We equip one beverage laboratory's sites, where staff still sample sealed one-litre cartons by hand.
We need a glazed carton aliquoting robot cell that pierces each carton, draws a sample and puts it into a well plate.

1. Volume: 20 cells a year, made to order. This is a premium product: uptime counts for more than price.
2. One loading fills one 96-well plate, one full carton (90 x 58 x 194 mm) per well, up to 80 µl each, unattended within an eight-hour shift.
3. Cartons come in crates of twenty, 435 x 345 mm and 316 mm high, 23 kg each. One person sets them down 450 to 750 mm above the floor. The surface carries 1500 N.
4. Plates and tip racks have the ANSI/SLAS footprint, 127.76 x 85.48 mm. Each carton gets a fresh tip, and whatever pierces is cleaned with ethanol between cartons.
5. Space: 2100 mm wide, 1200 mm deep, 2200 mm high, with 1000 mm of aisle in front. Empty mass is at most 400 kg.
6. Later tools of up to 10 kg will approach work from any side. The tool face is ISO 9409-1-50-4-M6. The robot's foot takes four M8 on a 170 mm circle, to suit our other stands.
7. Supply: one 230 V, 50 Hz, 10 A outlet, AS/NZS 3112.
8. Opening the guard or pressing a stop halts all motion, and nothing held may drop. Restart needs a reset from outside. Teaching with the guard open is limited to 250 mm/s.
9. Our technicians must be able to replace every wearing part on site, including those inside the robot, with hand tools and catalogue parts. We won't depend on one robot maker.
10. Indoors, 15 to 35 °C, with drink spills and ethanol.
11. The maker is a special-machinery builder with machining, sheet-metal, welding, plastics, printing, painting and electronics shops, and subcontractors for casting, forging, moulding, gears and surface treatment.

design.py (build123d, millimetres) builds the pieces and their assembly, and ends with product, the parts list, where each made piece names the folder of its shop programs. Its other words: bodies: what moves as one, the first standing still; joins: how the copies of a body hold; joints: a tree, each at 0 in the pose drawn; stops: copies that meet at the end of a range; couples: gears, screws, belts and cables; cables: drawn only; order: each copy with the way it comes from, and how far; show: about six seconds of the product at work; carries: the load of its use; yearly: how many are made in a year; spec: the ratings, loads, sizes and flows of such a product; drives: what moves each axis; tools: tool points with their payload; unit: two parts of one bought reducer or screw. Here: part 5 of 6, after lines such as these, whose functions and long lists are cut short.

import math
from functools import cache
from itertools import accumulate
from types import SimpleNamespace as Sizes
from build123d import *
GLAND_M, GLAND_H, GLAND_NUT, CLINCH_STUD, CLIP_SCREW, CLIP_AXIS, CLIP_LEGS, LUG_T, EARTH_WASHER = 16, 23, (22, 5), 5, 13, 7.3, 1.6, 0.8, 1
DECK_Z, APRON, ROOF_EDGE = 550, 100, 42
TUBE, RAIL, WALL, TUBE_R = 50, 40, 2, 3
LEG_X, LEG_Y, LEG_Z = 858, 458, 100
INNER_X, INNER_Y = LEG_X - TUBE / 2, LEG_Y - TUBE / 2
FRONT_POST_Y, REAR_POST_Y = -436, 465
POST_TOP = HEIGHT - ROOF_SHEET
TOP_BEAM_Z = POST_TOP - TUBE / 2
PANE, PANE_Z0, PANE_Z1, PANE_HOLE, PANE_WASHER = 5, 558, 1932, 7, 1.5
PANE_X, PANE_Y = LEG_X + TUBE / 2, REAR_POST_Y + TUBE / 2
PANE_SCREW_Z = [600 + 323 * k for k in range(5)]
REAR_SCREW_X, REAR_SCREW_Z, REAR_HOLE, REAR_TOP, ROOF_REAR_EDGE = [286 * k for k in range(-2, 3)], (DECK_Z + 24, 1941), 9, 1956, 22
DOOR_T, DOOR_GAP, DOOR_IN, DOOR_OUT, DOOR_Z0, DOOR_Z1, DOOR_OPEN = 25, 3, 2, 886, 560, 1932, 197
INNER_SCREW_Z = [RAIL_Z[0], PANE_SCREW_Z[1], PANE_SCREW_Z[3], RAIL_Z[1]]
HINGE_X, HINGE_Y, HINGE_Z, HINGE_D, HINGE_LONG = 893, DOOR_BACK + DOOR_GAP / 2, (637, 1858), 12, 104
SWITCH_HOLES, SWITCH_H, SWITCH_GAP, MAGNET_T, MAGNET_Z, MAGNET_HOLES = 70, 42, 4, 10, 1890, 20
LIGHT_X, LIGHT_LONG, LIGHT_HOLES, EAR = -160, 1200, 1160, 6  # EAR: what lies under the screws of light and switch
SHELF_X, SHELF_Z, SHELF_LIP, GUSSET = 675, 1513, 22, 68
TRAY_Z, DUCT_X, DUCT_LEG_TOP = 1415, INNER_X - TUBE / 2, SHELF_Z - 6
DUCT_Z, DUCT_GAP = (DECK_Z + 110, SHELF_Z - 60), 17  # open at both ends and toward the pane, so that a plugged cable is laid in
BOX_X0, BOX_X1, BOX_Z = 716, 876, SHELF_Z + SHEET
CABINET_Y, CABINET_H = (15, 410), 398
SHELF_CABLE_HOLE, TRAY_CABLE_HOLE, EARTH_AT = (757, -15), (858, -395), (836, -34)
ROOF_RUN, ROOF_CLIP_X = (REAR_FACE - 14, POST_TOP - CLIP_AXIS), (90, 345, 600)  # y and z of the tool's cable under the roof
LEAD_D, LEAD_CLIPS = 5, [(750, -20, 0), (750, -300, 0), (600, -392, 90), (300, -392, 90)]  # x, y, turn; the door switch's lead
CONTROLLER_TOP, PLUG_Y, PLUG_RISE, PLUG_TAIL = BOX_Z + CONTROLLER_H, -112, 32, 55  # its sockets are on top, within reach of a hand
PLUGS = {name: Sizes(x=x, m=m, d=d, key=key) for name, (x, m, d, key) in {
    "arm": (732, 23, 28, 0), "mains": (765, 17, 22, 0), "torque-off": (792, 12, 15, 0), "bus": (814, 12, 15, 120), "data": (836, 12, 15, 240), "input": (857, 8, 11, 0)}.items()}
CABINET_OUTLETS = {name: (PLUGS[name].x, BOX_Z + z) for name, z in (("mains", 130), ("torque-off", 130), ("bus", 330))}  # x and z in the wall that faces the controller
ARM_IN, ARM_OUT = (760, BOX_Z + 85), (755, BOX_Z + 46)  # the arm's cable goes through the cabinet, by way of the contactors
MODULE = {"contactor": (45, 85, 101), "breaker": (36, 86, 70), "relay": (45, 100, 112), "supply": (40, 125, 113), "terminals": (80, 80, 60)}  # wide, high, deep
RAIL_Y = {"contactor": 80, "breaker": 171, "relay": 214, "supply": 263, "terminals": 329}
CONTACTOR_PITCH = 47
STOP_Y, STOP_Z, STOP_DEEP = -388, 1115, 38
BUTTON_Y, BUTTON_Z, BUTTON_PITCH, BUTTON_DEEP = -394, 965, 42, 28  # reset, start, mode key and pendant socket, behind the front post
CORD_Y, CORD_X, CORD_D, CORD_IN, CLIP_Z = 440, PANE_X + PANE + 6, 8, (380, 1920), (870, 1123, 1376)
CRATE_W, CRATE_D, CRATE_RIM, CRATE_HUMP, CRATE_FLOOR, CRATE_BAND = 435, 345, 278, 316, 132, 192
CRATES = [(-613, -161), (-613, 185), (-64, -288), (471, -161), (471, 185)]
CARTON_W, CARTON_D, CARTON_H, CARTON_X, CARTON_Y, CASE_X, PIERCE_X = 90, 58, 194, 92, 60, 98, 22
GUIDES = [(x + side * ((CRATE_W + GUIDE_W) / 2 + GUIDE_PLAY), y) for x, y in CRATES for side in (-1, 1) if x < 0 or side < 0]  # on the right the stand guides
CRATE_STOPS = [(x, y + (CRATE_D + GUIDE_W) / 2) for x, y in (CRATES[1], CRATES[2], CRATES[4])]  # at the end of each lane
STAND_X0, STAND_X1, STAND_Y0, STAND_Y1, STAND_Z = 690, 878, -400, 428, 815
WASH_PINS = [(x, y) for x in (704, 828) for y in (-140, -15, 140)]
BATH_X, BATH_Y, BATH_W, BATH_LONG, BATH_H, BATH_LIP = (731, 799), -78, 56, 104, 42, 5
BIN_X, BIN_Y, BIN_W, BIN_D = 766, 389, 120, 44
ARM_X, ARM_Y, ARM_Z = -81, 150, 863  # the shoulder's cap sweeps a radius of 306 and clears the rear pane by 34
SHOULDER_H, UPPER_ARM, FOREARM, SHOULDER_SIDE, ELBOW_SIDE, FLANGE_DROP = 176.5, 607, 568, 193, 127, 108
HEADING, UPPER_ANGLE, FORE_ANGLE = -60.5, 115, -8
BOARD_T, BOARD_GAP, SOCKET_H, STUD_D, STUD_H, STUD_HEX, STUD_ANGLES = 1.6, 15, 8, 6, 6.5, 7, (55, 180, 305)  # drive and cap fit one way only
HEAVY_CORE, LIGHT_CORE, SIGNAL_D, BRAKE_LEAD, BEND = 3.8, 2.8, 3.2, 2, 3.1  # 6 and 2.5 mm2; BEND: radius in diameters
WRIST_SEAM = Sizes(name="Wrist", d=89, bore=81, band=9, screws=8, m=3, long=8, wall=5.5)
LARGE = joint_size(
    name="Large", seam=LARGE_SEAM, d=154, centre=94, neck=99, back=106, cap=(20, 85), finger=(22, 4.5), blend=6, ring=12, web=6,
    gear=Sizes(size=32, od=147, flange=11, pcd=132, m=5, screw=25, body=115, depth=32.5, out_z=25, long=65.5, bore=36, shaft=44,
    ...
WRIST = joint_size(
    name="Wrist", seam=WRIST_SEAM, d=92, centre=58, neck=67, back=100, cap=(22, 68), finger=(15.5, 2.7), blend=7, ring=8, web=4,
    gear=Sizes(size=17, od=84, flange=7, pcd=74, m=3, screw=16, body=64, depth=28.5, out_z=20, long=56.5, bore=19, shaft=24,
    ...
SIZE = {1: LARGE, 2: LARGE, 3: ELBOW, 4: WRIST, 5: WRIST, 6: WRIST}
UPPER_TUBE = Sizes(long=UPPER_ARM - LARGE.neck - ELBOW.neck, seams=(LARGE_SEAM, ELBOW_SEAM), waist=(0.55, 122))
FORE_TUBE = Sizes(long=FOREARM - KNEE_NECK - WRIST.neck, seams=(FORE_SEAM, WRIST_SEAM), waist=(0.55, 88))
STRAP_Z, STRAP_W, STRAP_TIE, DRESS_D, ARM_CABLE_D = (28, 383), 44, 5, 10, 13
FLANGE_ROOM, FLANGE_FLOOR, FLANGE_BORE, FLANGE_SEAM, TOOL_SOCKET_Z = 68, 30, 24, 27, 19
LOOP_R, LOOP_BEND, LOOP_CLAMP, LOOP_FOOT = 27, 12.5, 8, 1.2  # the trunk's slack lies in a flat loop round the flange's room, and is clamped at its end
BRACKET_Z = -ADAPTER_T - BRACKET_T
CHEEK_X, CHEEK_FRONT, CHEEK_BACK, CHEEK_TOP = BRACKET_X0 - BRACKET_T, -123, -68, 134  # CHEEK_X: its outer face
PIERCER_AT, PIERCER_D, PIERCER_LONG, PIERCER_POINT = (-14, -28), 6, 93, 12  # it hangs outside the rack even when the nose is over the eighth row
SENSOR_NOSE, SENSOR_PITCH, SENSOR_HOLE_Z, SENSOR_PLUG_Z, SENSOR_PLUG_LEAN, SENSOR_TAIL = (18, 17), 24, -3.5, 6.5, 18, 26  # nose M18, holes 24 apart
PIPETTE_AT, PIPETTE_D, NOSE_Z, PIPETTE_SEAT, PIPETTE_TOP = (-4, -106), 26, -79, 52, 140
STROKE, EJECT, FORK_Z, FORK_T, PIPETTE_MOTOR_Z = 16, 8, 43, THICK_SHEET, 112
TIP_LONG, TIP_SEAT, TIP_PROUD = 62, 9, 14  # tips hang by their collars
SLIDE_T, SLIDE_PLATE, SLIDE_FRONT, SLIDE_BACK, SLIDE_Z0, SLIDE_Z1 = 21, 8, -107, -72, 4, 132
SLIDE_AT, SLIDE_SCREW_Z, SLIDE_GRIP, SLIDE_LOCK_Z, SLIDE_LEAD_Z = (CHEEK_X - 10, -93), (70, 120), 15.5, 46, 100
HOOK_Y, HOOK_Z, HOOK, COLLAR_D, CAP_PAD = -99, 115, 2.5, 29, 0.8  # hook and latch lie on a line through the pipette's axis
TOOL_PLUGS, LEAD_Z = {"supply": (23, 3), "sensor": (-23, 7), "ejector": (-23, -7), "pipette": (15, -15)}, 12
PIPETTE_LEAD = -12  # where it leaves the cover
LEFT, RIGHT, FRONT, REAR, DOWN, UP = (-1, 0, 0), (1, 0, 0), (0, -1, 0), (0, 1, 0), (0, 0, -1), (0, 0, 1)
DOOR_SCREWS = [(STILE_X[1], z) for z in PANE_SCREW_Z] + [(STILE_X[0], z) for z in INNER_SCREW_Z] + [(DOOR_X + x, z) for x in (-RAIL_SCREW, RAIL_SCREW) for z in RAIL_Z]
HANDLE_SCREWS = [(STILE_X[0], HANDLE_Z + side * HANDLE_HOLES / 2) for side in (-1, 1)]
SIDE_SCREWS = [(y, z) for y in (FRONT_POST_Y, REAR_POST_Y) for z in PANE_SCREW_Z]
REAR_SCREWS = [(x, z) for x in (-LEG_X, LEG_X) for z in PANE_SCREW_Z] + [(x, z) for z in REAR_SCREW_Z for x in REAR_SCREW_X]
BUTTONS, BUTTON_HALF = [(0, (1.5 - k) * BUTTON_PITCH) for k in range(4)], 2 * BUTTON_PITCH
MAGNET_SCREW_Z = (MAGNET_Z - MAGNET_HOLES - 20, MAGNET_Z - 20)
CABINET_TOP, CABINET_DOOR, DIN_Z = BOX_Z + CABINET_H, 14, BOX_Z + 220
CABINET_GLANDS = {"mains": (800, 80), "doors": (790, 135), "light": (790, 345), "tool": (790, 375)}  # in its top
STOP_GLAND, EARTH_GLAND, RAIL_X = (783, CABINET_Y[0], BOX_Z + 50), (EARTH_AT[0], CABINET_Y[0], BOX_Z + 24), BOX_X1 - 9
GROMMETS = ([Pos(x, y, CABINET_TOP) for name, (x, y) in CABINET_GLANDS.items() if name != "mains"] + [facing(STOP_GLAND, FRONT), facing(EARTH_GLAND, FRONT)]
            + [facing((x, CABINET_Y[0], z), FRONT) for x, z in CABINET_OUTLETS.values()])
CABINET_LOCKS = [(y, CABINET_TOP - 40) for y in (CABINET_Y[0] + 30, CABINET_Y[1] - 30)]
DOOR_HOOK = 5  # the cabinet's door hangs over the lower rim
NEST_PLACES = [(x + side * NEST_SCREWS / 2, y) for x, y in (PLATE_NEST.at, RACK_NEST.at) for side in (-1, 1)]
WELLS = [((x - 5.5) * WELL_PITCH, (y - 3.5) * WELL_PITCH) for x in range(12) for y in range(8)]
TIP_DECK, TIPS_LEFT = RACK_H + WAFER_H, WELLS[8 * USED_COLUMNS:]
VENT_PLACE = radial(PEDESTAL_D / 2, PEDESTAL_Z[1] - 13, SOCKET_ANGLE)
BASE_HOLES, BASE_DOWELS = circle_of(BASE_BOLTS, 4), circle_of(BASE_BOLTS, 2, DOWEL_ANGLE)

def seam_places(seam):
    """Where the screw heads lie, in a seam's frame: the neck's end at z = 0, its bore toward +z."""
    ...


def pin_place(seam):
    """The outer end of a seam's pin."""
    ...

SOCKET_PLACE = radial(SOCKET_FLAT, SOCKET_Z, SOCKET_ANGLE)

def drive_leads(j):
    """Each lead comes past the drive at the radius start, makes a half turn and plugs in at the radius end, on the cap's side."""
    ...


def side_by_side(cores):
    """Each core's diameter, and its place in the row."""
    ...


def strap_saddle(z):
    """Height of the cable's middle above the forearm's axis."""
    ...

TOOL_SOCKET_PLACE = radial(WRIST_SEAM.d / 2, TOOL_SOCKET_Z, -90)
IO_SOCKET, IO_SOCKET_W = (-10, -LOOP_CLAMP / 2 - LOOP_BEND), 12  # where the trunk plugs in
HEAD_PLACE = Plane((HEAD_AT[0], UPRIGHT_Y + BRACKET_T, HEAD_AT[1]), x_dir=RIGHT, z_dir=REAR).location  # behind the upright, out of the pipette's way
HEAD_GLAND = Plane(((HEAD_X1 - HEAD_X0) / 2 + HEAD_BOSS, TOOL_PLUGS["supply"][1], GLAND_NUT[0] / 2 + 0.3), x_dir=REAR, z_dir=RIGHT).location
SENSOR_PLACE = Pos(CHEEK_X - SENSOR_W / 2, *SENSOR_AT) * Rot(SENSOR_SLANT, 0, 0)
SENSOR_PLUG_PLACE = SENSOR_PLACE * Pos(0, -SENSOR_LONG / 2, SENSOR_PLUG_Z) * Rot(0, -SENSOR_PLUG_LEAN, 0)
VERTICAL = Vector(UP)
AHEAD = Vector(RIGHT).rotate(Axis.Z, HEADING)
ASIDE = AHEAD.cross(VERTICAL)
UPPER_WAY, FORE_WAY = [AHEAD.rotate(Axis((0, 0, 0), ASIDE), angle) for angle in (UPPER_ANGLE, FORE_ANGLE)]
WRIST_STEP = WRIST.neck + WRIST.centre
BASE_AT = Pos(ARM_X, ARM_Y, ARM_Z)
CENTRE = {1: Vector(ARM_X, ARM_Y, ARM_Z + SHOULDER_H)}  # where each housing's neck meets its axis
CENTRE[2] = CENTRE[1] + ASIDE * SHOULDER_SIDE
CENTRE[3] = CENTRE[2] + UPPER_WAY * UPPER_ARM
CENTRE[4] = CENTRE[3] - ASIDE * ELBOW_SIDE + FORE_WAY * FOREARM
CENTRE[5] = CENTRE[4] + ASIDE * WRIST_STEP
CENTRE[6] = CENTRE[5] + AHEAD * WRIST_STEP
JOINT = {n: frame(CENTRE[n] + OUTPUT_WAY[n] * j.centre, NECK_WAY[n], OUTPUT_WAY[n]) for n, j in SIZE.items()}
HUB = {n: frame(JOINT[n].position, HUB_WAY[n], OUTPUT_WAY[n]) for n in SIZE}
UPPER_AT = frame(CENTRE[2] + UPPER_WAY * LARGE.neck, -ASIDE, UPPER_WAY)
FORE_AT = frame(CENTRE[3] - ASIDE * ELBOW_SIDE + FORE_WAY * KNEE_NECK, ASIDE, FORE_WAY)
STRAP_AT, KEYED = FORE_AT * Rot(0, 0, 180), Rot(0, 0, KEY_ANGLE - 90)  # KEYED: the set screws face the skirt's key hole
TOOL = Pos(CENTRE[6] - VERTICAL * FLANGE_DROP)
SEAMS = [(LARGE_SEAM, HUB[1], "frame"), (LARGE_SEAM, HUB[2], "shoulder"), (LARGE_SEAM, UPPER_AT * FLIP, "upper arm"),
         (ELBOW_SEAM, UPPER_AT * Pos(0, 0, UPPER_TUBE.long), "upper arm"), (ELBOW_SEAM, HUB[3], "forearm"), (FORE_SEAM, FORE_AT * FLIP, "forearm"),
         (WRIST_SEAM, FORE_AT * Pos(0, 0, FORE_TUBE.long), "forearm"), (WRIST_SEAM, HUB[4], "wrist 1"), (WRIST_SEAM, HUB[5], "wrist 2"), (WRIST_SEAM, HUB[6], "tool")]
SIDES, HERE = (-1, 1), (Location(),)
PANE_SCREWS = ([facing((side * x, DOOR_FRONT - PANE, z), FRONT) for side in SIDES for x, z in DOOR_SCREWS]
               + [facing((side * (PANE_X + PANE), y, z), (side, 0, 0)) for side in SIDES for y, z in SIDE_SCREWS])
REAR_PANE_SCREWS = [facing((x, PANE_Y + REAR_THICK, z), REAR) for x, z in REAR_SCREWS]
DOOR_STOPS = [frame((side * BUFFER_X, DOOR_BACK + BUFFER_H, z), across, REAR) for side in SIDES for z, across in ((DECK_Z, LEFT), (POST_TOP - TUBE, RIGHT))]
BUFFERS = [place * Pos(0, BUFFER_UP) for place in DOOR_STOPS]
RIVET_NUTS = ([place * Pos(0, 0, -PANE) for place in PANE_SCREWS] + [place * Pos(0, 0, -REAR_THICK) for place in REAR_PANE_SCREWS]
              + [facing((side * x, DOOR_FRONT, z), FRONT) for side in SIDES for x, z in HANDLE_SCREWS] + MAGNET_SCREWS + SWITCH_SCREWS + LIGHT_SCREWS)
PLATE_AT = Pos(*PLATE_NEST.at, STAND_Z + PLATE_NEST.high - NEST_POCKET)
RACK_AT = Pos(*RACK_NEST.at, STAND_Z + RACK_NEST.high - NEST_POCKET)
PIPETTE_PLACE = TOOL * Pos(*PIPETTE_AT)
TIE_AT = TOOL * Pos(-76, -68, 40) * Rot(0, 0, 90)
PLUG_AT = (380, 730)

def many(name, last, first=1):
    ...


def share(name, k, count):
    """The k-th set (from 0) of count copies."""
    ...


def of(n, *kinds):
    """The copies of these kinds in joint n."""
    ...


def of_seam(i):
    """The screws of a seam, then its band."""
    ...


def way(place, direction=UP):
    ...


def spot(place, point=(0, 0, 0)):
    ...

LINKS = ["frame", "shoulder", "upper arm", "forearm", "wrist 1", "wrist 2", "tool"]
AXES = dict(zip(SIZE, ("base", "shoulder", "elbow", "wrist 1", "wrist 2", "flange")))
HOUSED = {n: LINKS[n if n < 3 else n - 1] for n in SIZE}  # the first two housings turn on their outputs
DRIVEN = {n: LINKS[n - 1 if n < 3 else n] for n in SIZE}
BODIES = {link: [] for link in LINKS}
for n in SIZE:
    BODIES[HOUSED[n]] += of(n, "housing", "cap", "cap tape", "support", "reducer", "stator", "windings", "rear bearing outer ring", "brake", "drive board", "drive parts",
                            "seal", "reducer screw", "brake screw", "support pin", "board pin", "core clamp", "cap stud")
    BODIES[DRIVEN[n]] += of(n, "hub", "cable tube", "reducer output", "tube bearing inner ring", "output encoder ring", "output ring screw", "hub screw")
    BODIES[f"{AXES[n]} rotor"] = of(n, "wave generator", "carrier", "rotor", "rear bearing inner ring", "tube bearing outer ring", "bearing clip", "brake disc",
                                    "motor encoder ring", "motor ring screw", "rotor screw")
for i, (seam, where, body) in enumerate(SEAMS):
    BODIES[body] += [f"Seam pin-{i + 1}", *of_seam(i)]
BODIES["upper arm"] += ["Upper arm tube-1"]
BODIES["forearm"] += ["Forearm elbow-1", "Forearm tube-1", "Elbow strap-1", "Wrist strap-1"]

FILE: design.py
BODIES["tool"] += [name for kind, count in {
    "Tool flange": 1, "Tool socket": 1, "Socket cap": 1, "Tool supply": 1, "Loop clamp": 1, "Supply screw": 2, "Adapter": 1, "Dowel": 1, "Tool bracket": 1, "Bracket cheek": 1, "Tool screw": 4, "Piercer chuck": 1, "Piercer": 1, "Chuck screw": 2, "Piercer screw": 2,
    "Carton sensor": 1, "Sensor front": 1, "Sensor plug": 1, "Sensor plug nut": 1, "Sensor screw": 2, "Pipette holder": 1, "Centring ring": 2, "Holder screw": 4, "Pipette body": 1, "Pipette cone": 1, "Pipette motor": 1, "Pipette cap": 1,
    "Pipette plug": 1, "Cable tie": 1, "Toggle latch": 1, "Latch screw": 2, "Ejector slide": 1, "Slide screw": 2, "Stroke washer": 1, "Stroke screw": 1, "Board spacer": 4, "Tool board": 1, "Head cover": 1, "Head screw": 4}.items() for name in many(kind, count)] + ["Gland-2", "Gland nut-2"]
BODIES["piston"] = ["Pipette piston-1"]
BODIES["ejector"] = ["Ejector rod-1", "Ejector fork-1", *many("Fork screw", 2), "Pipette sleeve-1"]
HANDS = ("Left", "Right")
for k, hand in enumerate(HANDS):
    BODIES[f"{hand.lower()} door"] = many(f"{hand} hinge eye", 2) + [name for kind, count in {
        "Hinge stile": 1, "Handle stile": 1, "Stile cap": 4, "Door rail": 2, "Door pane": 1, "Pane washer": len(DOOR_SCREWS), "Pane screw": len(DOOR_SCREWS), "Handle": 1, "Handle screw": 2,
        "Door magnet": 1, "Magnet screw": 2}.items() for name in share(kind, k, count)]
RIVETED = ([host for k in (1, 2) for host in [f"Hinge stile-{k}"] * len(PANE_SCREW_Z) + [f"Handle stile-{k}"] * len(INNER_SCREW_Z) + share("Door rail", k - 1, 2) * 2]
           + [host for host in ("Front post-1", "Rear post-1", "Front post-2", "Rear post-2", "Rear post-1", "Rear post-2") for z in PANE_SCREW_Z]
           + [host for host in ("Pane rail-1", "Rear top beam-1") for x in REAR_SCREW_X]
           + [host for screws in (HANDLE_SCREWS, MAGNET_SCREW_Z) for host in many("Handle stile", 2) for screw in screws] + ["Front top beam-1"] * 2 + ["Rear top beam-1"] * 2)
RIVETS = list(zip(many("Rivet nut", len(RIVETED)), RIVETED, RIVET_NUTS))
for door in ("left door", "right door"):
    BODIES[door] += [nut for nut, host, place in RIVETS if host in BODIES[door]]

AXIS_WAY = {1: VERTICAL, 2: ASIDE, 3: ASIDE, 4: ASIDE, 5: AHEAD, 6: VERTICAL}
POSED = {1: HEADING + 90, 2: UPPER_ANGLE - 90, 3: FORE_ANGLE - UPPER_ANGLE, 4: -FORE_ANGLE, 5: 0, 6: 0}  # from each axis's own zero
# Axes 1 to 5 have the arm's own ranges; its program keeps it inside the walls. The tool stands up beside the wrist and would meet the housing of axis 5 just beyond
# FLANGE_LIMITS, so these are set as the controller's joint limits for axis 6, whose bare flange could turn 360 each way.
REACH, FLANGE_LIMITS = {1: 360, 2: 360, 3: 160, 4: 360, 5: 360}, [-75, 155]
RANGE = {n: [side * REACH[n] - POSED[n] for side in SIDES] for n in REACH} | {6: FLANGE_LIMITS}
JOINTS = [entry for n in SIZE for entry in (
    {"name": AXES[n], "type": "hinge", "on": LINKS[n - 1], "moves": LINKS[n], "at": spot(JOINT[n]), "axis": list(AXIS_WAY[n]), "range": RANGE[n]},
    {"name": f"{AXES[n]} rotor", "type": "hinge", "on": HOUSED[n], "moves": f"{AXES[n]} rotor", "at": spot(JOINT[n]), "axis": list(AXIS_WAY[n])})] + [
    {"name": "piston", "type": "slide", "on": "tool", "moves": "piston", "at": spot(PIPETTE_PLACE), "axis": UP, "range": [0, STROKE]},
    {"name": "ejector", "type": "slide", "on": "tool", "moves": "ejector", "at": spot(PIPETTE_PLACE), "axis": DOWN, "range": [0, EJECT]},
    *[{"name": f"{hand.lower()} door", "type": "hinge", "on": "frame", "moves": f"{hand.lower()} door", "at": [side * HINGE_X, HINGE_Y, HINGE_Z[0]], "axis": [0, 0, side],
       "range": [0, DOOR_OPEN], "holds_by": "hand", "lifts_off": True} for side, hand in zip(SIDES, HANDS)]]  # shut, the switch's magnet holds each on its buffers
STOPS = [{"joint": "piston", "at": 0, "between": ["Pipette piston-1", "Pipette cone-1"]}, {"joint": "piston", "at": STROKE, "between": ["Pipette piston-1", "Pipette motor-1"]},
         {"joint": "ejector", "at": 0, "between": ["Pipette sleeve-1", "Pipette body-1"]}, {"joint": "ejector", "at": EJECT, "between": ["Ejector fork-1", "Pipette holder-1"]},
         *[{"joint": f"{hand.lower()} door", "at": 0, "between": list(pair)} for k, hand in enumerate(HANDS) for pair in zip(share("Door rail", k, 2), share("Door buffer", k, 2))]]


# ---------------------------------------------------------------- joins
# All welds are TIG. Every screw of the arm and the tool that goes into metal takes medium thread locker, and the rear bearings a medium retainer that lets go under a puller.
# A joint comes apart with keys: cap, drive, both encoder rings and brake from the back, then hub with cable tube, seal, reducer and rotor from the front.
# The tube bearing's outer ring takes the same retainer, between its shoulder and its clip; the inner ring is a slip fit on the cable tube.
def joined(how, first, *others):
    return [[first, other, how] for other in others]


SPIGOTS = [*of(1, "hub"), *of(2, "hub"), *["Upper arm tube-1"] * 2, *of(3, "hub"), *["Forearm tube-1"] * 2, *of(4, "hub"), *of(5, "hub"), *of(6, "hub")]  # of each seam
MODULES = [*many("Contactor", 2), "Breaker-1", "Safety relay-1", "Power supply-1", "Terminals-1"]
JOINS = [join for group in [
    joined("weld", "Long beam-1", "Leg-1", "Leg-2", "Cross beam-2", "Cross beam-3", "Pedestal beam-1", "Spine-1"),
    joined("weld", "Long beam-2", "Leg-3", "Leg-4", "Cross beam-2", "Cross beam-3", "Pedestal beam-1", "Spine-1", "Column-2"),
    joined("weld", "Cross beam-1", "Leg-1", "Leg-3"), joined("weld", "Cross beam-4", "Leg-2", "Leg-4"),
    joined("weld", "Side rail-1", "Leg-1", "Leg-3"), joined("weld", "Side rail-2", "Leg-2", "Leg-4"),
    joined("weld", "Column-1", "Spine-1", "Floor plate-1", "Brace-1"), joined("weld", "Column-2", "Floor plate-2", "Brace-1"),
    joined("weld", "Left web-1", "Leg-3", "Column-2", "Long beam-2"), joined("weld", "Right web-1", "Leg-4", "Column-2", "Long beam-2"),
    joined("weld", "Deck-1", *many("Long beam", 2), *many("Cross beam", 4), *many("Front post", 2), *many("Rear post", 2), "Pane rail-1", "Crate flare-1", "Stand-1", "Stand side-1", *many("Crate guide", len(GUIDES)),
           *many("Crate stop", len(CRATE_STOPS))),
    joined("weld", "Stand-1", "Stand side-1"), joined("weld", "Front top beam-1", *many("Front post", 2)), joined("weld", "Rear top beam-1", *many("Rear post", 2)),
    *[joined("weld", f"Side top beam-{k}", f"Front post-{k}", f"Rear post-{k}") for k in (1, 2)],
    joined("weld", "Roof-1", "Front top beam-1", "Rear top beam-1", *many("Side top beam", 2)),
    joined("weld", "Deck-1", "Door stop-1", "Door stop-3"), joined("weld", "Front top beam-1", "Door stop-2", "Door stop-4"),
    joined("weld", "Pane rail-1", *many("Rear post", 2)), joined("weld", "Cable duct-1", "Rear post-2"),
    joined("weld", "Shelf-1", "Front post-2", "Rear post-2", "Cable tray-1"), joined("weld", "Cable tray-1", "Front post-2", "Rear post-2"),
    *[joined("weld", f"Door rail-{k}", f"Hinge stile-{(k + 1) // 2}", f"Handle stile-{(k + 1) // 2}") for k in range(1, 5)],
    *[joined("weld", f"Hinge stile-{k}", *many(f"{hand} hinge eye", 2)) + joined("weld", f"Front post-{k}", *many(f"{hand} hinge pin", 2)) for k, hand in enumerate(HANDS, 1)],
    joined("weld", "Pedestal beam-1", "Crush sleeve-1", "Crush sleeve-4"), joined("weld", "Spine-1", "Crush sleeve-2", "Crush sleeve-3"),
    *[joined("weld", stile, *share("Stile cap", k, 2)) for k, stile in enumerate(("Handle stile-1", "Hinge stile-1", "Handle stile-2", "Hinge stile-2"))],
    [[nut, host, "crimp"] for nut, host, place in RIVETS], joined("press", "Stand-1", *many("Clinch nut", len(WASH_PINS + NEST_PLACES))),
    joined("press", "Roof-1", *many("Clinch stud", 3)), joined("press", "Shelf-1", "Clinch stud-4"), joined("press", "Wash tray-1", "Clinch stud-5"),
    joined("snap", "Cabinet-1", *many("Cabinet grommet", len(GROMMETS)), *many("Arm grommet", 2)), joined("snap", "Right pane-1", "Cord grommet-1"),
    joined("snap", "Shelf-1", "Shelf grommet-1"), joined("snap", "Cable tray-1", "Tray grommet-1"), joined("glue", "Roof-1", *many("Lead clip", len(LEAD_CLIPS))),
    joined("weld", "Pedestal tube-1", "Pedestal foot-1", "Pedestal top-1"),
    *[joined("weld", f"Bath shell-{k + 1}", *share("Bath side", k, 2)) + joined("weld", f"Wiper foot-{k + 1}", "Wash tray-1", *share("Wiper cheek", k, 2))
      + joined("rests", f"Sponge-{k + 1}", *share("Wiper cheek", k, 2)) + joined("rests", f"Bath shell-{k + 1}", "Stand-1") for k in (0, 1)],
    *[joined("press", f"Foot insert-{k}", f"Leg-{k}") for k in range(1, 5)],
    *[joined("rests", f"Crate-{k + 1}", "Deck-1") + [[case, f"Crate-{k + 1}", "rests"] for case in share("Cartons", k, 2)] for k in range(len(CRATES))],
    joined("rests", "Wash tray-1", "Stand-1"), joined("rests", "Tip bin-1", "Stand-1"), joined("rests", "Well plate-1", "Plate nest-1"), joined("rests", "Tip rack-1", "Rack nest-1"),
    [[module, "Cabinet-1", "snap"] for module in MODULES], joined("glue", "Right pane-1", *many("Cord clip", len(CLIP_Z))),
    *[joined("snap", *of(n, "cap", "cap stud")) + joined("press", *of(n, "support", "board pin")) for n in SIZE],
    joined("tie", "Elbow strap-1", "Forearm tube-1"), joined("tie", "Wrist strap-1", "Forearm tube-1"), joined("press", "Dowel-1", "Adapter-1"),
    joined("weld", "Tool bracket-1", "Bracket cheek-1"),
    [[f"Seam pin-{i}", spigot, "press"] for i, spigot in enumerate(SPIGOTS, 1)], joined("press", "Pedestal top-1", *many("Base dowel", len(BASE_DOWELS))),
    *[[[*of(n, a, b), how] for a, b, how in (
        ("cap tape", "housing", "glue"), ("support pin", "housing", "press"), ("stator", "support", "glue"), ("rotor", "carrier", "glue"), ("cable tube", "hub", "press"),
        ("rear bearing inner ring", "carrier", "press"), ("rear bearing outer ring", "support", "glue"), ("tube bearing outer ring", "carrier", "press"),
        ("bearing clip", "carrier", "snap"), ("seal", "housing", "press"), ("core clamp", "drive board", "snap"))] for n in SIZE],
] for join in group]


# ---------------------------------------------------------------- order of assembly
def put(copies, direction=UP, travel=60):
    return {"put": [copies] if isinstance(copies, str) else copies, "from": list(direction), "travel": travel}


def each(copies, direction=UP, travel=60):
    return [put(copy, direction, travel) for copy in copies]


def carry(copies, *moves):
    return {"put": [copies] if isinstance(copies, str) else copies, "path": [list(move) for move in moves]}


def aside(name, first, *steps):
    return {"group": name, "steps": [{"put": [first] if isinstance(first, str) else first}, *steps]}


def seam_steps(i):
    *screws, band = of_seam(i)
    seam, where, body = SEAMS[i]
    return [*[put(screw, way(where * place), 15) for screw, place in zip(screws, seam_places(seam))], {"put": [band], "in_place": "opened"}]


def seam_pin(i):
    seam, where, body = SEAMS[i]
    return put(f"Seam pin-{i + 1}", way(where * pin_place(seam)), 15)


def link_steps(name, *seams):
    return aside(name, SPIGOTS[seams[0]], *[seam_pin(i) for i in seams])


def joint_steps(n):
    front, back, key, axis = way(JOINT[n]), way(JOINT[n], DOWN), way(JOINT[n] * KEYED, REAR), AXES[n]
    return [
        aside(f"{axis} stator", of(n, "support"), put(of(n, "board pin"), back, 20), put(of(n, "stator", "windings"), front, 110)),
        aside(f"{axis} rotor", of(n, "carrier"), put(of(n, "rotor"), back, 90), put(of(n, "tube bearing outer ring", "tube bearing inner ring"), front, 25),
              {"put": of(n, "bearing clip"), "in_place": "opened"}, put(of(n, "reducer", "reducer output", "wave generator"), front, 30), put(of(n, "rotor screw"), back, 90)),
        aside(f"{axis} output", of(n, "hub"), put(of(n, "cable tube"), back, 20), seam_pin(SPIGOTS.index(*of(n, "hub")))),
        aside(f"{axis} drive", of(n, "drive board", "drive parts"), put(of(n, "core clamp"), back, 20)),
        aside(f"{axis} joint", of(n, "housing"), put(of(n, "support pin"), front, 50), put(f"@{axis} stator", front, 160), put(f"@{axis} rotor", front, 150), put(of(n, "reducer screw"), front, 50),
              put(of(n, "seal"), front, 20), put(of(n, "rear bearing outer ring", "rear bearing inner ring"), back, 90), put(of(n, "brake", "brake disc"), back, 90), put(of(n, "brake screw"), back, 90),
              put(of(n, "motor encoder ring"), back, 70), put(of(n, "motor ring screw"), key, 70), put(f"@{axis} output", front, 170), put(of(n, "hub screw"), front, 30),
              put(of(n, "output encoder ring"), back, 70), put(of(n, "output ring screw"), key, 70), put(f"@{axis} drive", back, 70), put(of(n, "cap stud"), back, 60),
              put(of(n, "cap tape"), back, 100), put(of(n, "cap"), back, 100))]


def pane_steps(k, count, direction):
    names = [many(kind, k + count, k + 1) for kind in ("Pane washer", "Pane screw")]
    return [put(names[0], direction, 20), put(names[1], direction, 30)]


PIPETTE_PARTS = [f"Pipette {kind}-1" for kind in ("body", "cone", "motor", "piston")]
OUT_LEFT, OUT_REAR = (-1400, 0, 0), (0, 1500, 0)
ORDER = [
    {"put": ["Long beam-2"]}, put("Leg-3", LEFT), put("Leg-4", RIGHT), *each([*many("Cross beam", 4), "Pedestal beam-1", "Spine-1"]), put("Long beam-1", FRONT),
    put(many("Leg", 2), FRONT), put("Side rail-1", LEFT), put("Side rail-2", RIGHT), put(many("Column", 2), DOWN), put(many("Floor plate", 2), DOWN), put("Brace-1", RIGHT, 100),
    put(["Left web-1", "Right web-1"], REAR), put(many("Crush sleeve", 4)), put("Deck-1", UP, 120), put(many("Crate guide", len(GUIDES)) + many("Crate stop", len(CRATE_STOPS))), put("Stand side-1"),
    aside("stand", "Stand-1", put(many("Clinch nut", len(WASH_PINS + NEST_PLACES)), DOWN, 280)), put("@stand", UP, 280),
    put(many("Front post", 2) + many("Rear post", 2)), put("Pane rail-1", REAR), put("Cable duct-1", REAR), put("Crate flare-1"), put("Cable tray-1", RIGHT, 80),
    aside("shelf", "Shelf-1", put("Clinch stud-4", DOWN)), carry("@shelf", (-250, 0, 0), (0, 0, 500)),
    put(["Front top beam-1", "Rear top beam-1"]), put(many("Side top beam", 2)), aside("roof", "Roof-1", put(many("Clinch stud", 3))), put("@roof"),
    put(many("Door stop", len(DOOR_STOPS)), FRONT), *[put([f"Door buffer-{k + 1}", f"Buffer stud-{k + 1}"], FRONT) for k in range(len(BUFFERS))],
    *[carry(many("Buffer nut", len(BUFFERS))[k::2], (0, 30, 0), (0, 0, rise), OUT_REAR) for k, rise in enumerate((100, -100))],
    *[step for k, hand in enumerate(HANDS) for step in (
        aside(f"{hand} door", f"Hinge stile-{k + 1}", put(share("Door rail", k, 2), FRONT), put(f"Handle stile-{k + 1}", FRONT),
              put(share("Stile cap", k, 4)[::2], DOWN), put(share("Stile cap", k, 4)[1::2]),
              *[put([f"{hand} hinge pin-{i}", f"{hand} hinge eye-{i}"], REAR) for i in (1, 2)]), put(f"@{hand} door", FRONT, 80))],
    *[step for k in range(1, 5) for step in (aside(f"foot {k}", f"Levelling foot-{k}", put(f"Foot nut-{k}"), put(f"Foot insert-{k}")), put(f"@foot {k}", DOWN))],
    *[put([nut for nut, host, place in RIVETS if way(place) == list(side)], side, 20) for side in (FRONT, LEFT, RIGHT, REAR, DOWN)],
    put("Shelf grommet-1"), put("Tray grommet-1", DOWN), put([*many("Roof clip", 3), *many("Lead clip", len(LEAD_CLIPS))], DOWN),
    put(many("Stud nut", 3), DOWN), put("Earth washer-1"), put("Earth lug-1"), put("Stud nut-4"),
    aside("pedestal", "Pedestal tube-1", put("Pedestal foot-1", DOWN), put("Pedestal top-1"), put(many("Base dowel", len(BASE_DOWELS)), UP, 20), put("Pedestal vent-1", way(VENT_PLACE), 20)),
    carry("@pedestal", (0, 0, RAIL + 5), OUT_REAR), put(share("Pedestal washer", 0, 4)), put(many("Pedestal bolt", 4), UP, 90), put(share("Pedestal washer", 1, 4), DOWN), put(many("Pedestal nut", 4), DOWN),
    aside("cabinet", "Cabinet-1", put(many("Cabinet grommet", 3)), put(many("Cabinet grommet", len(GROMMETS), 4) + many("Arm grommet", 2), FRONT), *each(MODULES, LEFT, 180)),
    *[carry(box, (0, 0, 0.5), (300, 0, 0)) for box in ("@cabinet", "Arm controller-1")], put(many("Box screw", 8), DOWN, 30),
    *[carry(f"{name} plug-1", (0, 0, 11), (0, -90, 0), (-350, 0, 0), (0, 0, -100), OUT_REAR) for name in ("Input", "Data", "Bus", "Signal", "Controller", "Arm")],
    carry("Gland-1", (0, 0, 12), (-350, 0, 0), (0, 0, -100), OUT_REAR), carry("Gland nut-1", (0, 0, -30), (-350, 0, 0), OUT_REAR),
    carry("Cabinet door-1", (0, 0, DOOR_HOOK + 1), (-26, 0, 0), (0, 0, 19), (-350, 0, 0), (0, 0, -100), OUT_REAR), put(many("Cabinet screw", len(CABINET_LOCKS)), LEFT),
    carry("Strip light-1", (0, -10, 0), (0, 0, -80), OUT_REAR), carry(many("Light screw", 2), (0, -40, 0), (0, 0, -120), OUT_REAR),

    put(many("Door magnet", 2), REAR, 90), put(many("Magnet screw", 4), REAR, 20), put("Door switch-1", REAR, 90), put(many("Switch screw", 2), DOWN),
    *[step for n in SIZE for step in joint_steps(n)], link_steps("upper arm tube", 2, 3), link_steps("forearm tube", 5, 6),
    aside("flange", "Tool flange-1", put("Tool supply-1"), put("Loop clamp-1"), put(many("Supply screw", 2)), put("Tool socket-1", REAR, 30), put("Socket cap-1", REAR, 20)),
    aside("ejector", ["Ejector slide-1", "Ejector rod-1"], put("Ejector fork-1", RIGHT), put(many("Fork screw", 2), DOWN), put("Stroke washer-1", LEFT), put("Stroke screw-1", LEFT)),
    aside("head cover", "Head cover-1", put("Gland nut-2", FRONT, 30), put("Gland-2", RIGHT, 20)),
    aside("tool", "Tool bracket-1", put("Bracket cheek-1", LEFT), put("Piercer chuck-1", DOWN), put(many("Chuck screw", 2), UP, 20), put("Piercer-1", DOWN), put(many("Piercer screw", 2), FRONT, 20),
          put(["Carton sensor-1", "Sensor front-1"], LEFT), put(many("Sensor screw", 2), LEFT, 30), put(["Sensor plug-1", "Sensor plug nut-1"], way(SENSOR_PLACE, FRONT), 30),
          put("Pipette holder-1", FRONT), put(many("Holder screw", 4), REAR, 20),
          {"put": many("Centring ring", 2), "in_place": "threaded"}, put("Pipette sleeve-1", DOWN, 60), put("@ejector", LEFT), put(many("Slide screw", 2), LEFT, 30),
          put(many("Board spacer", 4), REAR, 50), put("Tool board-1", REAR), put("@head cover", REAR), put(many("Head screw", 4), REAR, 40), put("Cable tie-1", LEFT),
          put(PIPETTE_PARTS, UP, 300), carry("Pipette cap-1", (HOOK + 0.3, 0, 0), (0, 0, 110)), put("Toggle latch-1", LEFT, 30), put(many("Latch screw", 2), LEFT, 30), put("Pipette plug-1")),
    aside("arm", "@base joint", put("@shoulder joint", ASIDE), *seam_steps(1), put("@upper arm tube", UPPER_WAY), *seam_steps(2), put("@elbow joint", UPPER_WAY), *seam_steps(3),
          put("Forearm elbow-1", -ASIDE), *seam_steps(4), put("@forearm tube", FORE_WAY), *seam_steps(5), put("@wrist 1 joint", FORE_WAY), *seam_steps(6),
          put("@wrist 2 joint", ASIDE), *seam_steps(7), put("@flange joint", AHEAD), *seam_steps(8), put("@flange", DOWN), *seam_steps(9),
          put("Adapter-1", DOWN), put("Dowel-1", DOWN), carry("@tool", (0, 0, -5), (0, -150, 0)), put(many("Tool screw", 4), DOWN, 30), {"put": ["Elbow strap-1", "Wrist strap-1"], "in_place": "wound"}),
    carry("Base-1", (0, 0, 12), OUT_REAR), put(many("Base bolt", 4), UP, 100), put("Base socket-1", way(SOCKET_PLACE), 30), put("Base plug-1", way(SOCKET_PLACE), 30),
    carry("@arm", (0, 0, 20), OUT_REAR), *seam_steps(0),
    put(many("Tray pin", len(WASH_PINS)), UP, 20), put(["Plate nest-1", "Rack nest-1"]), put(many("Nest screw", len(NEST_PLACES)), UP, 70), put(["Well plate-1"], UP, 20),
    put("Tip bin-1", UP, 150), put(["Tip rack-1", "Tip wafer-1", "Tips-1", "Tip lid-1"], UP, 20),
    aside("wash tray", "Wash tray-1", put("Clinch stud-5", DOWN), put(many("Wiper foot", 2)), *each(many("Wiper cheek", 4)), put("Tray knob-1"), put(many("Sponge", 2), UP, 100)), put("@wash tray", UP, 20),
    *[step for k in (0, 1) for step in (aside(f"bath {k + 1}", f"Bath shell-{k + 1}", put(f"Bath side-{2 * k + 1}", LEFT), put(f"Bath side-{2 * k + 2}", RIGHT)), put(f"@bath {k + 1}"))],
    *[step for k, moves in ((2, [(0, 70, 0), OUT_LEFT]), (0, [OUT_LEFT]), (1, [OUT_LEFT]), (3, [(0, 0, RAIL), OUT_REAR]), (4, [(0, 0, RAIL), OUT_REAR])) for step in (
        aside(f"crate {k + 1}", f"Crate-{k + 1}", *[put([f"Cartons-{i}", f"Carton caps-{i}"], UP, 200) for i in (2 * k + 1, 2 * k + 2)]), carry(f"@crate {k + 1}", (0, 0, 10), *moves))],
    put(many("Door pane", 2), FRONT), *pane_steps(0, 2 * len(DOOR_SCREWS), FRONT), put(many("Handle", 2), FRONT), put(many("Handle screw", 4), FRONT),
    put("Left pane-1", LEFT), *pane_steps(2 * len(DOOR_SCREWS), len(SIDE_SCREWS), LEFT),
    aside("right pane", "Right pane-1", put("Stop box-1", LEFT), put("Stop button-1", RIGHT), put("Button box-1", LEFT), put(["Reset button-1", "Start button-1", "Mode switch-1", "Pendant socket-1"], RIGHT),
          put("Pendant cap-1", RIGHT), put("Cord grommet-1", RIGHT), put(many("Cord clip", len(CLIP_Z)), RIGHT)),
    put("@right pane", RIGHT, 80), *pane_steps(2 * len(DOOR_SCREWS) + len(SIDE_SCREWS), len(SIDE_SCREWS), RIGHT),
    put("Rear pane-1", REAR), put(many("Pane washer", len(PANE_SCREWS + REAR_PANE_SCREWS), len(PANE_SCREWS) + 1), REAR, 20), put(many("Rear pane screw", len(REAR_SCREWS)), REAR, 30),
    put("Mains plug-1")]

# ---------------------------------------------------------------- cables
def stretch(body, place, *points):
    """Points (x, y, z), or (x, y, z, direction), in the frame of place. Single cores lie side by side along its y."""
    return [[body, spot(place, p[:3]), way(place, p[3]) if len(p) > 3 else None, Vector(way(place, REAR))] for p in points]


def cable(d, finish, *stretches):
    """A point without a direction takes that of the line through its neighbours."""
    points = [point for part in stretches for point in part]
    chord = lambda k: Vector(points[min(k + 1, len(points) - 1)][1]) - Vector(points[max(k - 1, 0)][1])
    unit = lambda direction: [round(v, 4) for v in Vector(direction).normalized()]
    return {"d": d, "finish": finish, "through": [[body, point, unit(direction or chord(k))] for k, (body, point, direction, side) in enumerate(points)]}


def loose_cores(cores, finish, *stretches):
    points = [point for part in stretches for point in part]
    sides = list(accumulate((point[3] for point in points), lambda last, side: side if side.dot(last) >= 0 else -side))
    return [cable(d, finish, [[body, spot(Pos(side * shift), point), direction, side] for (body, point, direction, _), side in zip(points, sides)]) for d, shift in side_by_side(cores)]


def backward(points):
    return [[body, point, direction and [-v for v in direction], side] for body, point, direction, side in points[::-1]]


def fixed(d, finish, *points):
    return cable(d, finish, stretch("frame", Location(), *points))


def to_socket(n, name, start_z):
    """A lead's way past the drive, from start_z, and its half turn into its socket."""
    lead, z = drive_leads(SIZE[n])[name], SIZE[n].board - BOARD_T - SOCKET_H
    r = (lead.start - lead.end) / 2
    return stretch(HOUSED[n], JOINT[n] * lead.place, (lead.start, 0, start_z, DOWN), (lead.start, 0, z, DOWN), (lead.start - r, 0, z - r, LEFT), (lead.end, 0, z, UP))


def through_axis(n):
    """From the hub through the cable tube and the clamp to the drive."""
    return stretch(DRIVEN[n], HUB[n], (0, 0, SIZE[n].seam.band, DOWN)) + to_socket(n, "tube", SIZE[n].tube_end)


def through_neck(n):
    """From the neck along the housing's wall to the drive."""
    j, bend = SIZE[n], 18
    return stretch(HOUSED[n], JOINT[n], (drive_leads(j)["neck"].start + bend, 0, -j.centre, LEFT)) + to_socket(n, "neck", -j.centre - bend)


def out_of_hub(n):
    return backward(through_axis(n))


def slack_loop():
    """From the last hub out to the flange's wall, round it, through the clamp and into the tool supply."""
    rise, half = TOOL_SOCKET_Z - WRIST_SEAM.band, LOOP_CLAMP / 2
    arcs = (((rise, LOOP_BEND), LOOP_BEND, (0, 70, 140)), ((0, 0), LOOP_R + 1, (200,)), ((0, half), LOOP_R, (270,)), ((LOOP_BEND - LOOP_R, -half), LOOP_BEND, (270, 315, 360)))  # centre, radius, headings
    places = [Pos(centre) * Rot(0, 0, heading) * Pos(0, -r) for centre, r, headings in arcs for heading in headings] + [Pos(IO_SOCKET)]
    return [point for place in places for point in stretch("tool", HUB[6] * place, (0, 0, TOOL_SOCKET_Z, RIGHT))]


def head_lead(name, out):
    x, y = TOOL_PLUGS[name]
    return stretch("tool", TOOL * HEAD_PLACE, (x, y, LEAD_Z - 2, out), (x + 12 * out[0], y, LEAD_Z, out))


TRUNK, RUBBER, ORANGE, PALE = "#3a3a3e rubber", "black rubber", "#e8641e rubber", "#b9bdbf rubber"
EARTH, TERMINAL_X = "#8fbf26 rubber", RAIL_X - 30
HEAVY, LIGHT = [drive_leads(j)["tube"].cores for j in (LARGE, WRIST)]
ON_RAIL = (PANE_Y - 22, DECK_Z + RAIL + ARM_CABLE_D / 2 + 0.5)  # y and z of the arm's cable behind the crates


def terminal(module, side, direction, shift=0, forward=0):
    """A clamp on the top (1) or the underside (-1) of a rail module."""
    return TERMINAL_X - forward, RAIL_Y[module] + shift, DIN_Z + side * MODULE[module][1] / 2, direction


def gland(name, direction):
    return *CABINET_GLANDS[name], CABINET_TOP, direction


def from_plug(name, bend):
    """From a plug on the controller, over its edge and down into the gap between the boxes."""
    x, z = PLUGS[name].x, CONTROLLER_TOP + PLUG_RISE
    return (x, PLUG_Y + PLUG_TAIL, z, REAR), (x, PLUG_Y + PLUG_TAIL + bend, z - bend, DOWN)


def to_cabinet(name, bend=32):
    x, z = CABINET_OUTLETS[name]
    y = PLUG_Y + PLUG_TAIL + bend
    return *from_plug(name, bend), (x, y, z + bend, DOWN), (x, y + bend, z, REAR), (x, CABINET_Y[0] + 5, z, REAR)


def in_shelf(x, y, direction=DOWN):
    return SHELF_CABLE_HOLE[0] + x, SHELF_CABLE_HOLE[1] + y, SHELF_Z, direction


def through_tray(lane, x, y):
    """Forward along the tray's floor, and down through its grommet."""
    floor, (x, y) = TRAY_Z + 6, (TRAY_CABLE_HOLE[0] + x, TRAY_CABLE_HOLE[1] + y)
    return (LEG_X + lane, -200, floor, FRONT), (LEG_X + lane, -290, floor, FRONT), (x, y + 22, TRAY_Z + 30 - (y - TRAY_CABLE_HOLE[1]) * 1.2, FRONT), (x, y, floor, DOWN), (x, y, TRAY_Z - 20, DOWN)


def to_button_box(x, r):
    """Down the back of the front post, past the stop box, and up into the button box by a half turn."""
    y, z = FRONT_POST_Y + TUBE / 2 + 5, BUTTON_Z - BUTTON_HALF
    return (x, y, STOP_Z + 100, DOWN), (x, y, z, DOWN), (x + r, y, z - r, RIGHT), (x + 2 * r, y, z, UP)


# Rails
#   230 V 10 A: plug, orange cord, gland, breaker with residual-current trip; from there to the arm controller and the power supply.
#   Earth: the cord's third core goes to the earth terminals, which bond rail and cabinet; one wire each goes on to the supply, the controller and the frame's stud.
#     The doors carry nothing electric.
#   48 V, 42 A continuous and 80 A for a second: arm controller, arm cable, both contactors in series, arm cable, base plug, then the trunk from drive to drive.
#     The arm cable's bus and torque-off pairs are joined through in the cabinet. The controller plans each move within these currents
#     and trips above them; a drive that holds a load draws only its losses from the rail, whatever its phase current.
#     The trunk is three loose, fine-stranded FEP cores: two for power, 6 mm2 up to the elbow (80 A) and 2.5 mm2 beyond (33 A peak) behind the elbow drive's 25 A slow fuse,
#     and one for the bus and both torque-off channels. They have no common jacket: clamped only at the drives and in the flange, they wind round each other as a joint turns,
#     and draw the length for it from their bows in the necks and from the loop in the flange.
#     Each lead is threaded bare, and its crimped contacts then click into their keyed plug.
#   24 V 1.5 A in the flange: the trunk ends at the fused tool supply, which feeds the capped tool socket.
#   24 V 5 A: power supply, fused terminals; safety relay 0.2 A, light 0.75 A, pendant 0.5 A, and through the relay the contactors' coils, 0.4 A, and the tool board, 1.2 A.
# Axes 1 to 6: each motor's three phases and its brake plug into the cap's side of the joint's drive; the drive's readers face both encoder rings, so these have no cable.
#   Drives and phases: base and shoulder 22 A (44 peak) on 4 mm2, elbow 18 A (36) on 2.5 mm2, wrists and flange 6 A (11) on 0.75 mm2.
#   Each drive makes 24 V for its brake from the trunk; the brake closes without power, and so whenever either contactor is open.
# Stop button, door switch, mode key and the pendant's enabling switch: two channels each to the safety relay. Two of its outputs go to the controller's torque-off inputs,
#   two to the contactors' coils, and the fifth switches the tool's 24 V: it cuts all eight drives and closes all six brakes.
#   Only the blue reset button, outside the guard, arms it again, and only if the mirror contacts show both contactors open.
#   A lead of 12 x 0.14 mm2 runs on from the stop box to the button box for both stop channels, reset, key, enabling switch and the pendant's 24 V.
#   Each stop channel runs from the relay through the stop button and the pendant socket, in series, and back. At the socket the pendant's own stop button closes it,
#   or else the cap: with neither plugged in the cell stands. The cap leaves the enabling channels open.
# Operator: the input lead takes the green start button and the key's third contact to the controller, and the data cable joins it to the pendant socket.
#   With the key at teach, the held enabling switch stands in for the doors and the controller keeps to 250 mm/s: the pendant jogs the arm, teaches places and frees single brakes.
# Tool: the black dress cable brings the switched 24 V and RS-485 to the tool board, which drives the pipette's stepper and the ejector and reads the carton sensor.
# The controller's fan is its own. A cable of several cores is drawn as one, and ends at one of its clamps
CABLES = [
    *loose_cores(HEAVY, TRUNK, stretch("frame", BASE_AT * SOCKET_PLACE, (0, 0, -12, DOWN), (0, 0, -45, DOWN)), through_axis(1)),
    *loose_cores(HEAVY, TRUNK, backward(through_neck(1)), through_axis(2)),
    *loose_cores(HEAVY, TRUNK, backward(through_neck(2)), stretch("upper arm", UPPER_AT, (0, 0, UPPER_TUBE.long / 2, UP)), through_neck(3)),
    *loose_cores(LIGHT, TRUNK, out_of_hub(3), stretch("forearm", FORE_AT, (0, 0, -20, UP), (0, 0, FORE_TUBE.long / 2, UP)), through_neck(4)),
    *loose_cores(LIGHT, TRUNK, out_of_hub(4), through_neck(5)[1:]),
    *loose_cores(LIGHT, TRUNK, out_of_hub(5), through_neck(6)[1:]),
    *loose_cores(LIGHT, TRUNK, out_of_hub(6), slack_loop()),
    cable(4, PALE, stretch("tool", HUB[6], (0, IO_SOCKET[1] - IO_SOCKET_W / 2, TOOL_SOCKET_Z, FRONT)), stretch("tool", HUB[6] * TOOL_SOCKET_PLACE, (0, 0, -12, UP))),
    *[core for n, j in SIZE.items() for core in loose_cores(drive_leads(j)["motor"].cores, "#c0281e rubber", to_socket(n, "motor", j.stack - j.motor.ends))],
    *[cable(BRAKE_LEAD, "#2050b0 rubber", to_socket(n, "brake", j.brake_back)) for n, j in SIZE.items()],
    fixed(ARM_CABLE_D, RUBBER, *from_plug("arm", 41), (706, -18, 1765), (672, -25, ARM_IN[1] + 48, DOWN), (ARM_IN[0] - 40, -25, ARM_IN[1], RIGHT), (ARM_IN[0], CABINET_Y[0], ARM_IN[1], REAR),
          terminal("contactor", -1, UP, 0, 40)),
    *[fixed(5.5, RUBBER, terminal("contactor", 1, UP, -out, 40), terminal("contactor", 1, DOWN, CONTACTOR_PITCH + out, 40)) for out in (0, 14)],
    cable(ARM_CABLE_D, RUBBER, stretch(
        "frame", Location(), terminal("contactor", -1, DOWN, CONTACTOR_PITCH, 40), (ARM_OUT[0], CABINET_Y[0], ARM_OUT[1], FRONT), (ARM_OUT[0], -25, ARM_OUT[1] - 40, DOWN), in_shelf(-2, -10),
        (760, 40, 1455, REAR), (815, 280, 1485), (DUCT_X, ON_RAIL[0] - 45, DUCT_Z[1] + 32, REAR), (DUCT_X, ON_RAIL[0], DUCT_Z[1] - 13, DOWN), (DUCT_X, ON_RAIL[0], DUCT_Z[0], DOWN),
        (DUCT_X - 63, *ON_RAIL, LEFT), (300, *ON_RAIL, LEFT)),
        stretch("frame", BASE_AT, (42, 238, -202), (-91, 198, -135), (-166, 166, -21, UP)), stretch("frame", BASE_AT * SOCKET_PLACE, (0, 0, 108, DOWN))),
    cable(DRESS_D, RUBBER, stretch(
        "frame", Location(), terminal("terminals", 1, UP, 30), gland("tool", UP), (745, 405, ROOF_RUN[1] - 8),
        *[(x + end * 8, *ROOF_RUN, LEFT) for x in ROOF_CLIP_X[::-1] for end in (1, -1)], (-32, 370, 1950), (-128, 293, 1843)),
        stretch("forearm", BASE_AT, (-92, 156, 810), (-65, 120, 664), (-36, 98, 554), (-88, 148, 443), (-164, 213, 424), (-235, 243, 458), (-290, 253, 595),
                (-330, 250, 728), (-313, 238, 812), (-238, 213, 837)),
        *[stretch("forearm", STRAP_AT, *[(0, strap_saddle(z), z + end * STRAP_W / 2, UP) for end in SIDES]) for z in STRAP_Z],
        stretch("tool", TOOL, (75, 135, 172), (112, 90, 225), (112, 20, 275), (112, -50, 250), (96, -69, 196)), stretch("tool", TOOL * HEAD_PLACE * HEAD_GLAND, (0, 0, GLAND_H + 2, DOWN), (0, 0, -14, DOWN))),
    cable(4, "#b8cbd6 rubber", head_lead("sensor", LEFT), stretch("tool", TOOL, (-76, -66, 158, DOWN)), stretch("tool", TIE_AT, (2, 0, 3, DOWN), (2, 0, -3, DOWN)),
          stretch("tool", TOOL * SENSOR_PLUG_PLACE, (0, -20, SENSOR_TAIL, DOWN))),
    cable(3.5, RUBBER, head_lead("ejector", LEFT), stretch("tool", TOOL, (-78, -74, 170, DOWN), (-71, -80, 90, DOWN)), stretch("tool", TIE_AT, (-2, 0, 3, DOWN), (-2, 0, -3, DOWN)),
          stretch("tool", TOOL, (-72, -95, 20, FRONT), (-64, -122, 50, UP), (CHEEK_X - SLIDE_T - 3, SLIDE_FRONT + 6, SLIDE_LEAD_Z, UP))),
    cable(2.5, RUBBER, stretch("tool", TOOL * HEAD_PLACE, (*TOOL_PLUGS["pipette"], LEAD_Z - 2, LEFT), (0, PIPETTE_LEAD, LEAD_Z + 1, LEFT), (-36, PIPETTE_LEAD, LEAD_Z + 1, LEFT)),
          stretch("tool", TOOL, (-71, -80, 190, FRONT), (-50, -96, 184, RIGHT)), stretch("tool", PIPETTE_PLACE, (-14, 0, PIPETTE_TOP + 40, RIGHT), (0, 0, PIPETTE_TOP + 24, DOWN))),
    fixed(CORD_D, ORANGE, (PLUG_AT[0] + 20, PLUG_AT[1], 17, RIGHT), (636, 690, 4), (800, 610, 4), (915, 520, 65), (940, 460, 250, UP), (915, CORD_Y, DECK_Z, UP),
          *[(CORD_X, CORD_Y, z + end * 14, UP) for z in CLIP_Z for end in SIDES], (905, 420, 1750), (915, CORD_IN[0], CORD_IN[1] - 28, UP), (PANE_X + PANE, *CORD_IN, LEFT),
          (INNER_X + 5, *CORD_IN, LEFT), (802, 340, 1930, FRONT), (802, 115, 1970, FRONT), (*CABINET_GLANDS["mains"], CABINET_TOP + GLAND_H + 1, DOWN), (*CABINET_GLANDS["mains"], CABINET_TOP - 10, DOWN),
          terminal("breaker", 1, DOWN)),
    fixed(3, EARTH, (*CABINET_GLANDS["mains"], CABINET_TOP - 10, DOWN), (780, 200, 1880, REAR), terminal("terminals", 1, DOWN, -20)),
    fixed(3, EARTH, terminal("terminals", -1, DOWN, -30), (TERMINAL_X, 287, 1655, FRONT), terminal("supply", -1, UP, 12)),
    fixed(3, EARTH, terminal("terminals", -1, DOWN, 15), (770, 200, 1612, FRONT), (CABINET_OUTLETS["mains"][0], 45, CABINET_OUTLETS["mains"][1] - 6, FRONT)),
    fixed(3.5, EARTH, terminal("terminals", -1, DOWN, 30), (EARTH_AT[0], 220, EARTH_GLAND[2] + 10, FRONT), (*EARTH_GLAND, FRONT),
          (EARTH_AT[0], EARTH_AT[1] + 18, BOX_Z + EARTH_WASHER + 2, FRONT), (EARTH_AT[0], EARTH_AT[1] + 11, BOX_Z + EARTH_WASHER + 2, FRONT)),
    fixed(CORD_D, RUBBER, *from_plug("mains", 30), (728, -27, 1762), (704, -27, 1682, DOWN), (735, -27, CABINET_OUTLETS["mains"][1], RIGHT), *to_cabinet("mains")[3:],
          (CABINET_OUTLETS["mains"][0], 90, CABINET_OUTLETS["mains"][1], REAR), terminal("breaker", -1, UP, -9)),
    fixed(6, RUBBER, terminal("breaker", -1, DOWN, 9), (TERMINAL_X, 220, 1630, REAR), terminal("supply", -1, UP)),
    fixed(4, PALE, terminal("supply", 1, UP, 5), (TERMINAL_X, 283, 1814, REAR), terminal("terminals", 1, DOWN, -30)),
    fixed(4, PALE, terminal("terminals", -1, DOWN), (TERMINAL_X - 15, 280, 1640, FRONT), terminal("relay", -1, UP, 16, 15)),
    fixed(4, PALE, terminal("relay", 1, UP, 16, 40), (TERMINAL_X - 40, 280, 1820, REAR), terminal("terminals", 1, DOWN, 0, 8)),
    *[fixed(4, PALE, terminal("relay", 1, UP, shift, 52), terminal("contactor", 1, DOWN, y, 49)) for shift, y in ((-8, 0), (-16, CONTACTOR_PITCH))],  # coil and mirror contact of each
    fixed(6, RUBBER, *to_cabinet("torque-off"), (TERMINAL_X - 15, 75, 1640, REAR), (TERMINAL_X - 30, 170, 1630, REAR), terminal("relay", -1, UP, -10, 30)),
    fixed(6, RUBBER, *to_cabinet("bus", 26), (855, 130, 1860, REAR), (850, 260, 1850, REAR), terminal("terminals", 1, DOWN, -10)),
    fixed(6, PALE, terminal("relay", -1, DOWN, 4, 30), (*STOP_GLAND, FRONT), in_shelf(11, 3), (800, -55, 1452), (800, -130, 1450, FRONT), (808, -157, 1476, UP),
          (816, -130, 1502, REAR), (822, -60, 1502, REAR), (828, -36, 1478, DOWN), (836, -62, 1452, FRONT),
          *through_tray(9, 4, -1.5), (TRAY_CABLE_HOLE[0] + 4, TRAY_CABLE_HOLE[1], STOP_Z + 44, DOWN)),
    fixed(6, PALE, (PANE_X - 14, STOP_Y - 4, STOP_Z - 44, DOWN), (PANE_X - 14, STOP_Y - 4, BUTTON_Z + BUTTON_HALF, DOWN)),
    fixed(6, PALE, *from_plug("data", 19), (790, -38, 1790), (728, -38, 1722), (700, -38, 1650, DOWN), (724, -36, 1570), in_shelf(-12, 1), (735, -50, 1470, FRONT), (780, -100, 1478), (835, -135, 1446),
          *through_tray(-9, -3.4, -2.8), *to_button_box(INNER_X + 3, 21)),
    fixed(LEAD_D, PALE, *from_plug("input", 19), (PLUGS["input"].x, -38, 1660, DOWN), in_shelf(10, -4), (800, -70, 1482), (848, -135, 1462),
          *through_tray(0, -0.6, 4.6), *to_button_box(INNER_X + 9, 15)),
    fixed(LEAD_D, RUBBER, terminal("relay", 1, UP), gland("doors", UP), (762, 85, 1960),
          *[(x - end * bool(turned), y - end * (not turned), POST_TOP - 6, LEFT if turned else FRONT) for x, y, turned in LEAD_CLIPS for end in (-14, 14)],
          (50, -392, POST_TOP - TUBE - SWITCH_H / 2, LEFT), (16, FRONT_POST_Y + 10, POST_TOP - TUBE - SWITCH_H / 2, FRONT)),
    fixed(5, RUBBER, terminal("terminals", 1, UP, 10), gland("light", UP), (700, 410, 1945), (LIGHT_X + LIGHT_LONG / 2, ROOF_RUN[0], TOP_BEAM_Z - 10, LEFT)),
]

def reach(end, x, y, z, turned=0, lean=0):
    """Joint moves that bring that end of the tool, turned so far from its pose, to a point. The tool is upright, or leans with its top away from the base."""
    off = Vector(end).rotate(Axis.Z, turned)
    dx, dy = x - off.X - ARM_X, y - off.Y - ARM_Y
    side, span = SHOULDER_SIDE - ELBOW_SIDE + WRIST_STEP, math.hypot(dx, dy)
    heading = math.degrees(math.atan2(dx, -dy) + math.asin(side / span)) - 90
    ahead = off.rotate(Axis.Z, -heading).X
    hand = Vector(WRIST_STEP + ahead, off.Z - FLANGE_DROP).rotate(Axis.Z, -lean)  # from the first wrist axis to that end, in the arm's plane
    out, rise = math.sqrt(span ** 2 - side ** 2) + ahead - hand.X, z - CENTRE[1].Z - hand.Y
    far, slope = math.hypot(out, rise), math.atan2(rise, out)
    upper, fore = [math.degrees(slope + sign * math.acos((far ** 2 + a ** 2 - b ** 2) / (2 * far * a))) for sign, a, b in ((1, UPPER_ARM, FOREARM), (-1, FOREARM, UPPER_ARM))]
    moves = (heading - HEADING, upper - UPPER_ANGLE, fore - FORE_ANGLE - upper + UPPER_ANGLE, FORE_ANGLE - fore - lean, 0, HEADING - heading + turned)
    return {axis: round(move, 3) for axis, move in zip(AXES.values(), moves)}


POINT, NOSE = (*PIERCER_AT, BRACKET_Z - PIERCER_LONG), (*PIPETTE_AT, NOSE_Z)
TIP_END = (*PIPETTE_AT, NOSE_Z + TIP_SEAT - TIP_LONG)
CARTON = (CRATES[3][0] - CASE_X + CARTON_X / 2 + PIERCE_X, CRATES[3][1] - CARTON_Y)
NEXT_CARTON = (CRATES[1][0] - CASE_X + CARTON_X / 2 + PIERCE_X, CRATES[1][1])
NEAR_CARTON = (CRATES[2][0] - CASE_X + CARTON_X / 2 + PIERCE_X, CRATES[2][1] + 2 * CARTON_Y)
NEAR_TURN, NEAR_LEAN = 140, 15  # in the middle crate's back rows the tool leans, so that the wrist clears the shoulder by 20
RACK_TURN = 162  # at all 96 places the piercer hangs before the rack, and wrist and leads clear the panes
CARTON_TOP, PIERCE_DEEP, ABOUT_TURN = DECK_Z + CRATE_FLOOR + CARTON_H, 14, 150
TIP_X, TIP_Y, TIP_TOP = spot(RACK_AT, (*TIPS_LEFT[0], TIP_DECK + TIP_PROUD))
WELL = spot(PLATE_AT, (*WELLS[0], 8))
over_carton = lambda end, high: reach(end, *CARTON, CARTON_TOP + high)
over_next = lambda high: reach(POINT, *NEXT_CARTON, CARTON_TOP + high)
over_near = lambda high: reach((*PIERCER_AT, POINT[2] - high), *NEAR_CARTON, CARTON_TOP, NEAR_TURN, NEAR_LEAN)
over_front = lambda turned: reach(POINT, ARM_X, CRATES[2][1], CARTON_TOP + 200, turned)
drawn_back = reach(POINT, ARM_X, CRATES[2][1] - CARTON_Y / 2, CARTON_TOP + 300)  # from the doors, before the base turns
over_tip = lambda high, inboard=0: reach(NOSE, TIP_X - inboard, TIP_Y, TIP_TOP + high, RACK_TURN)
over_well = lambda high: reach(TIP_END, *WELL[:2], WELL[2] + high)
over_bath = lambda high: reach(POINT, BATH_X[0], BATH_Y, STAND_Z + high)
over_bin = reach(TIP_END, BIN_X - BIN_W / 3, BIN_Y, TIP_TOP + 20, ABOUT_TURN)
HOME = dict.fromkeys([*AXES.values(), "ejector"], 0)
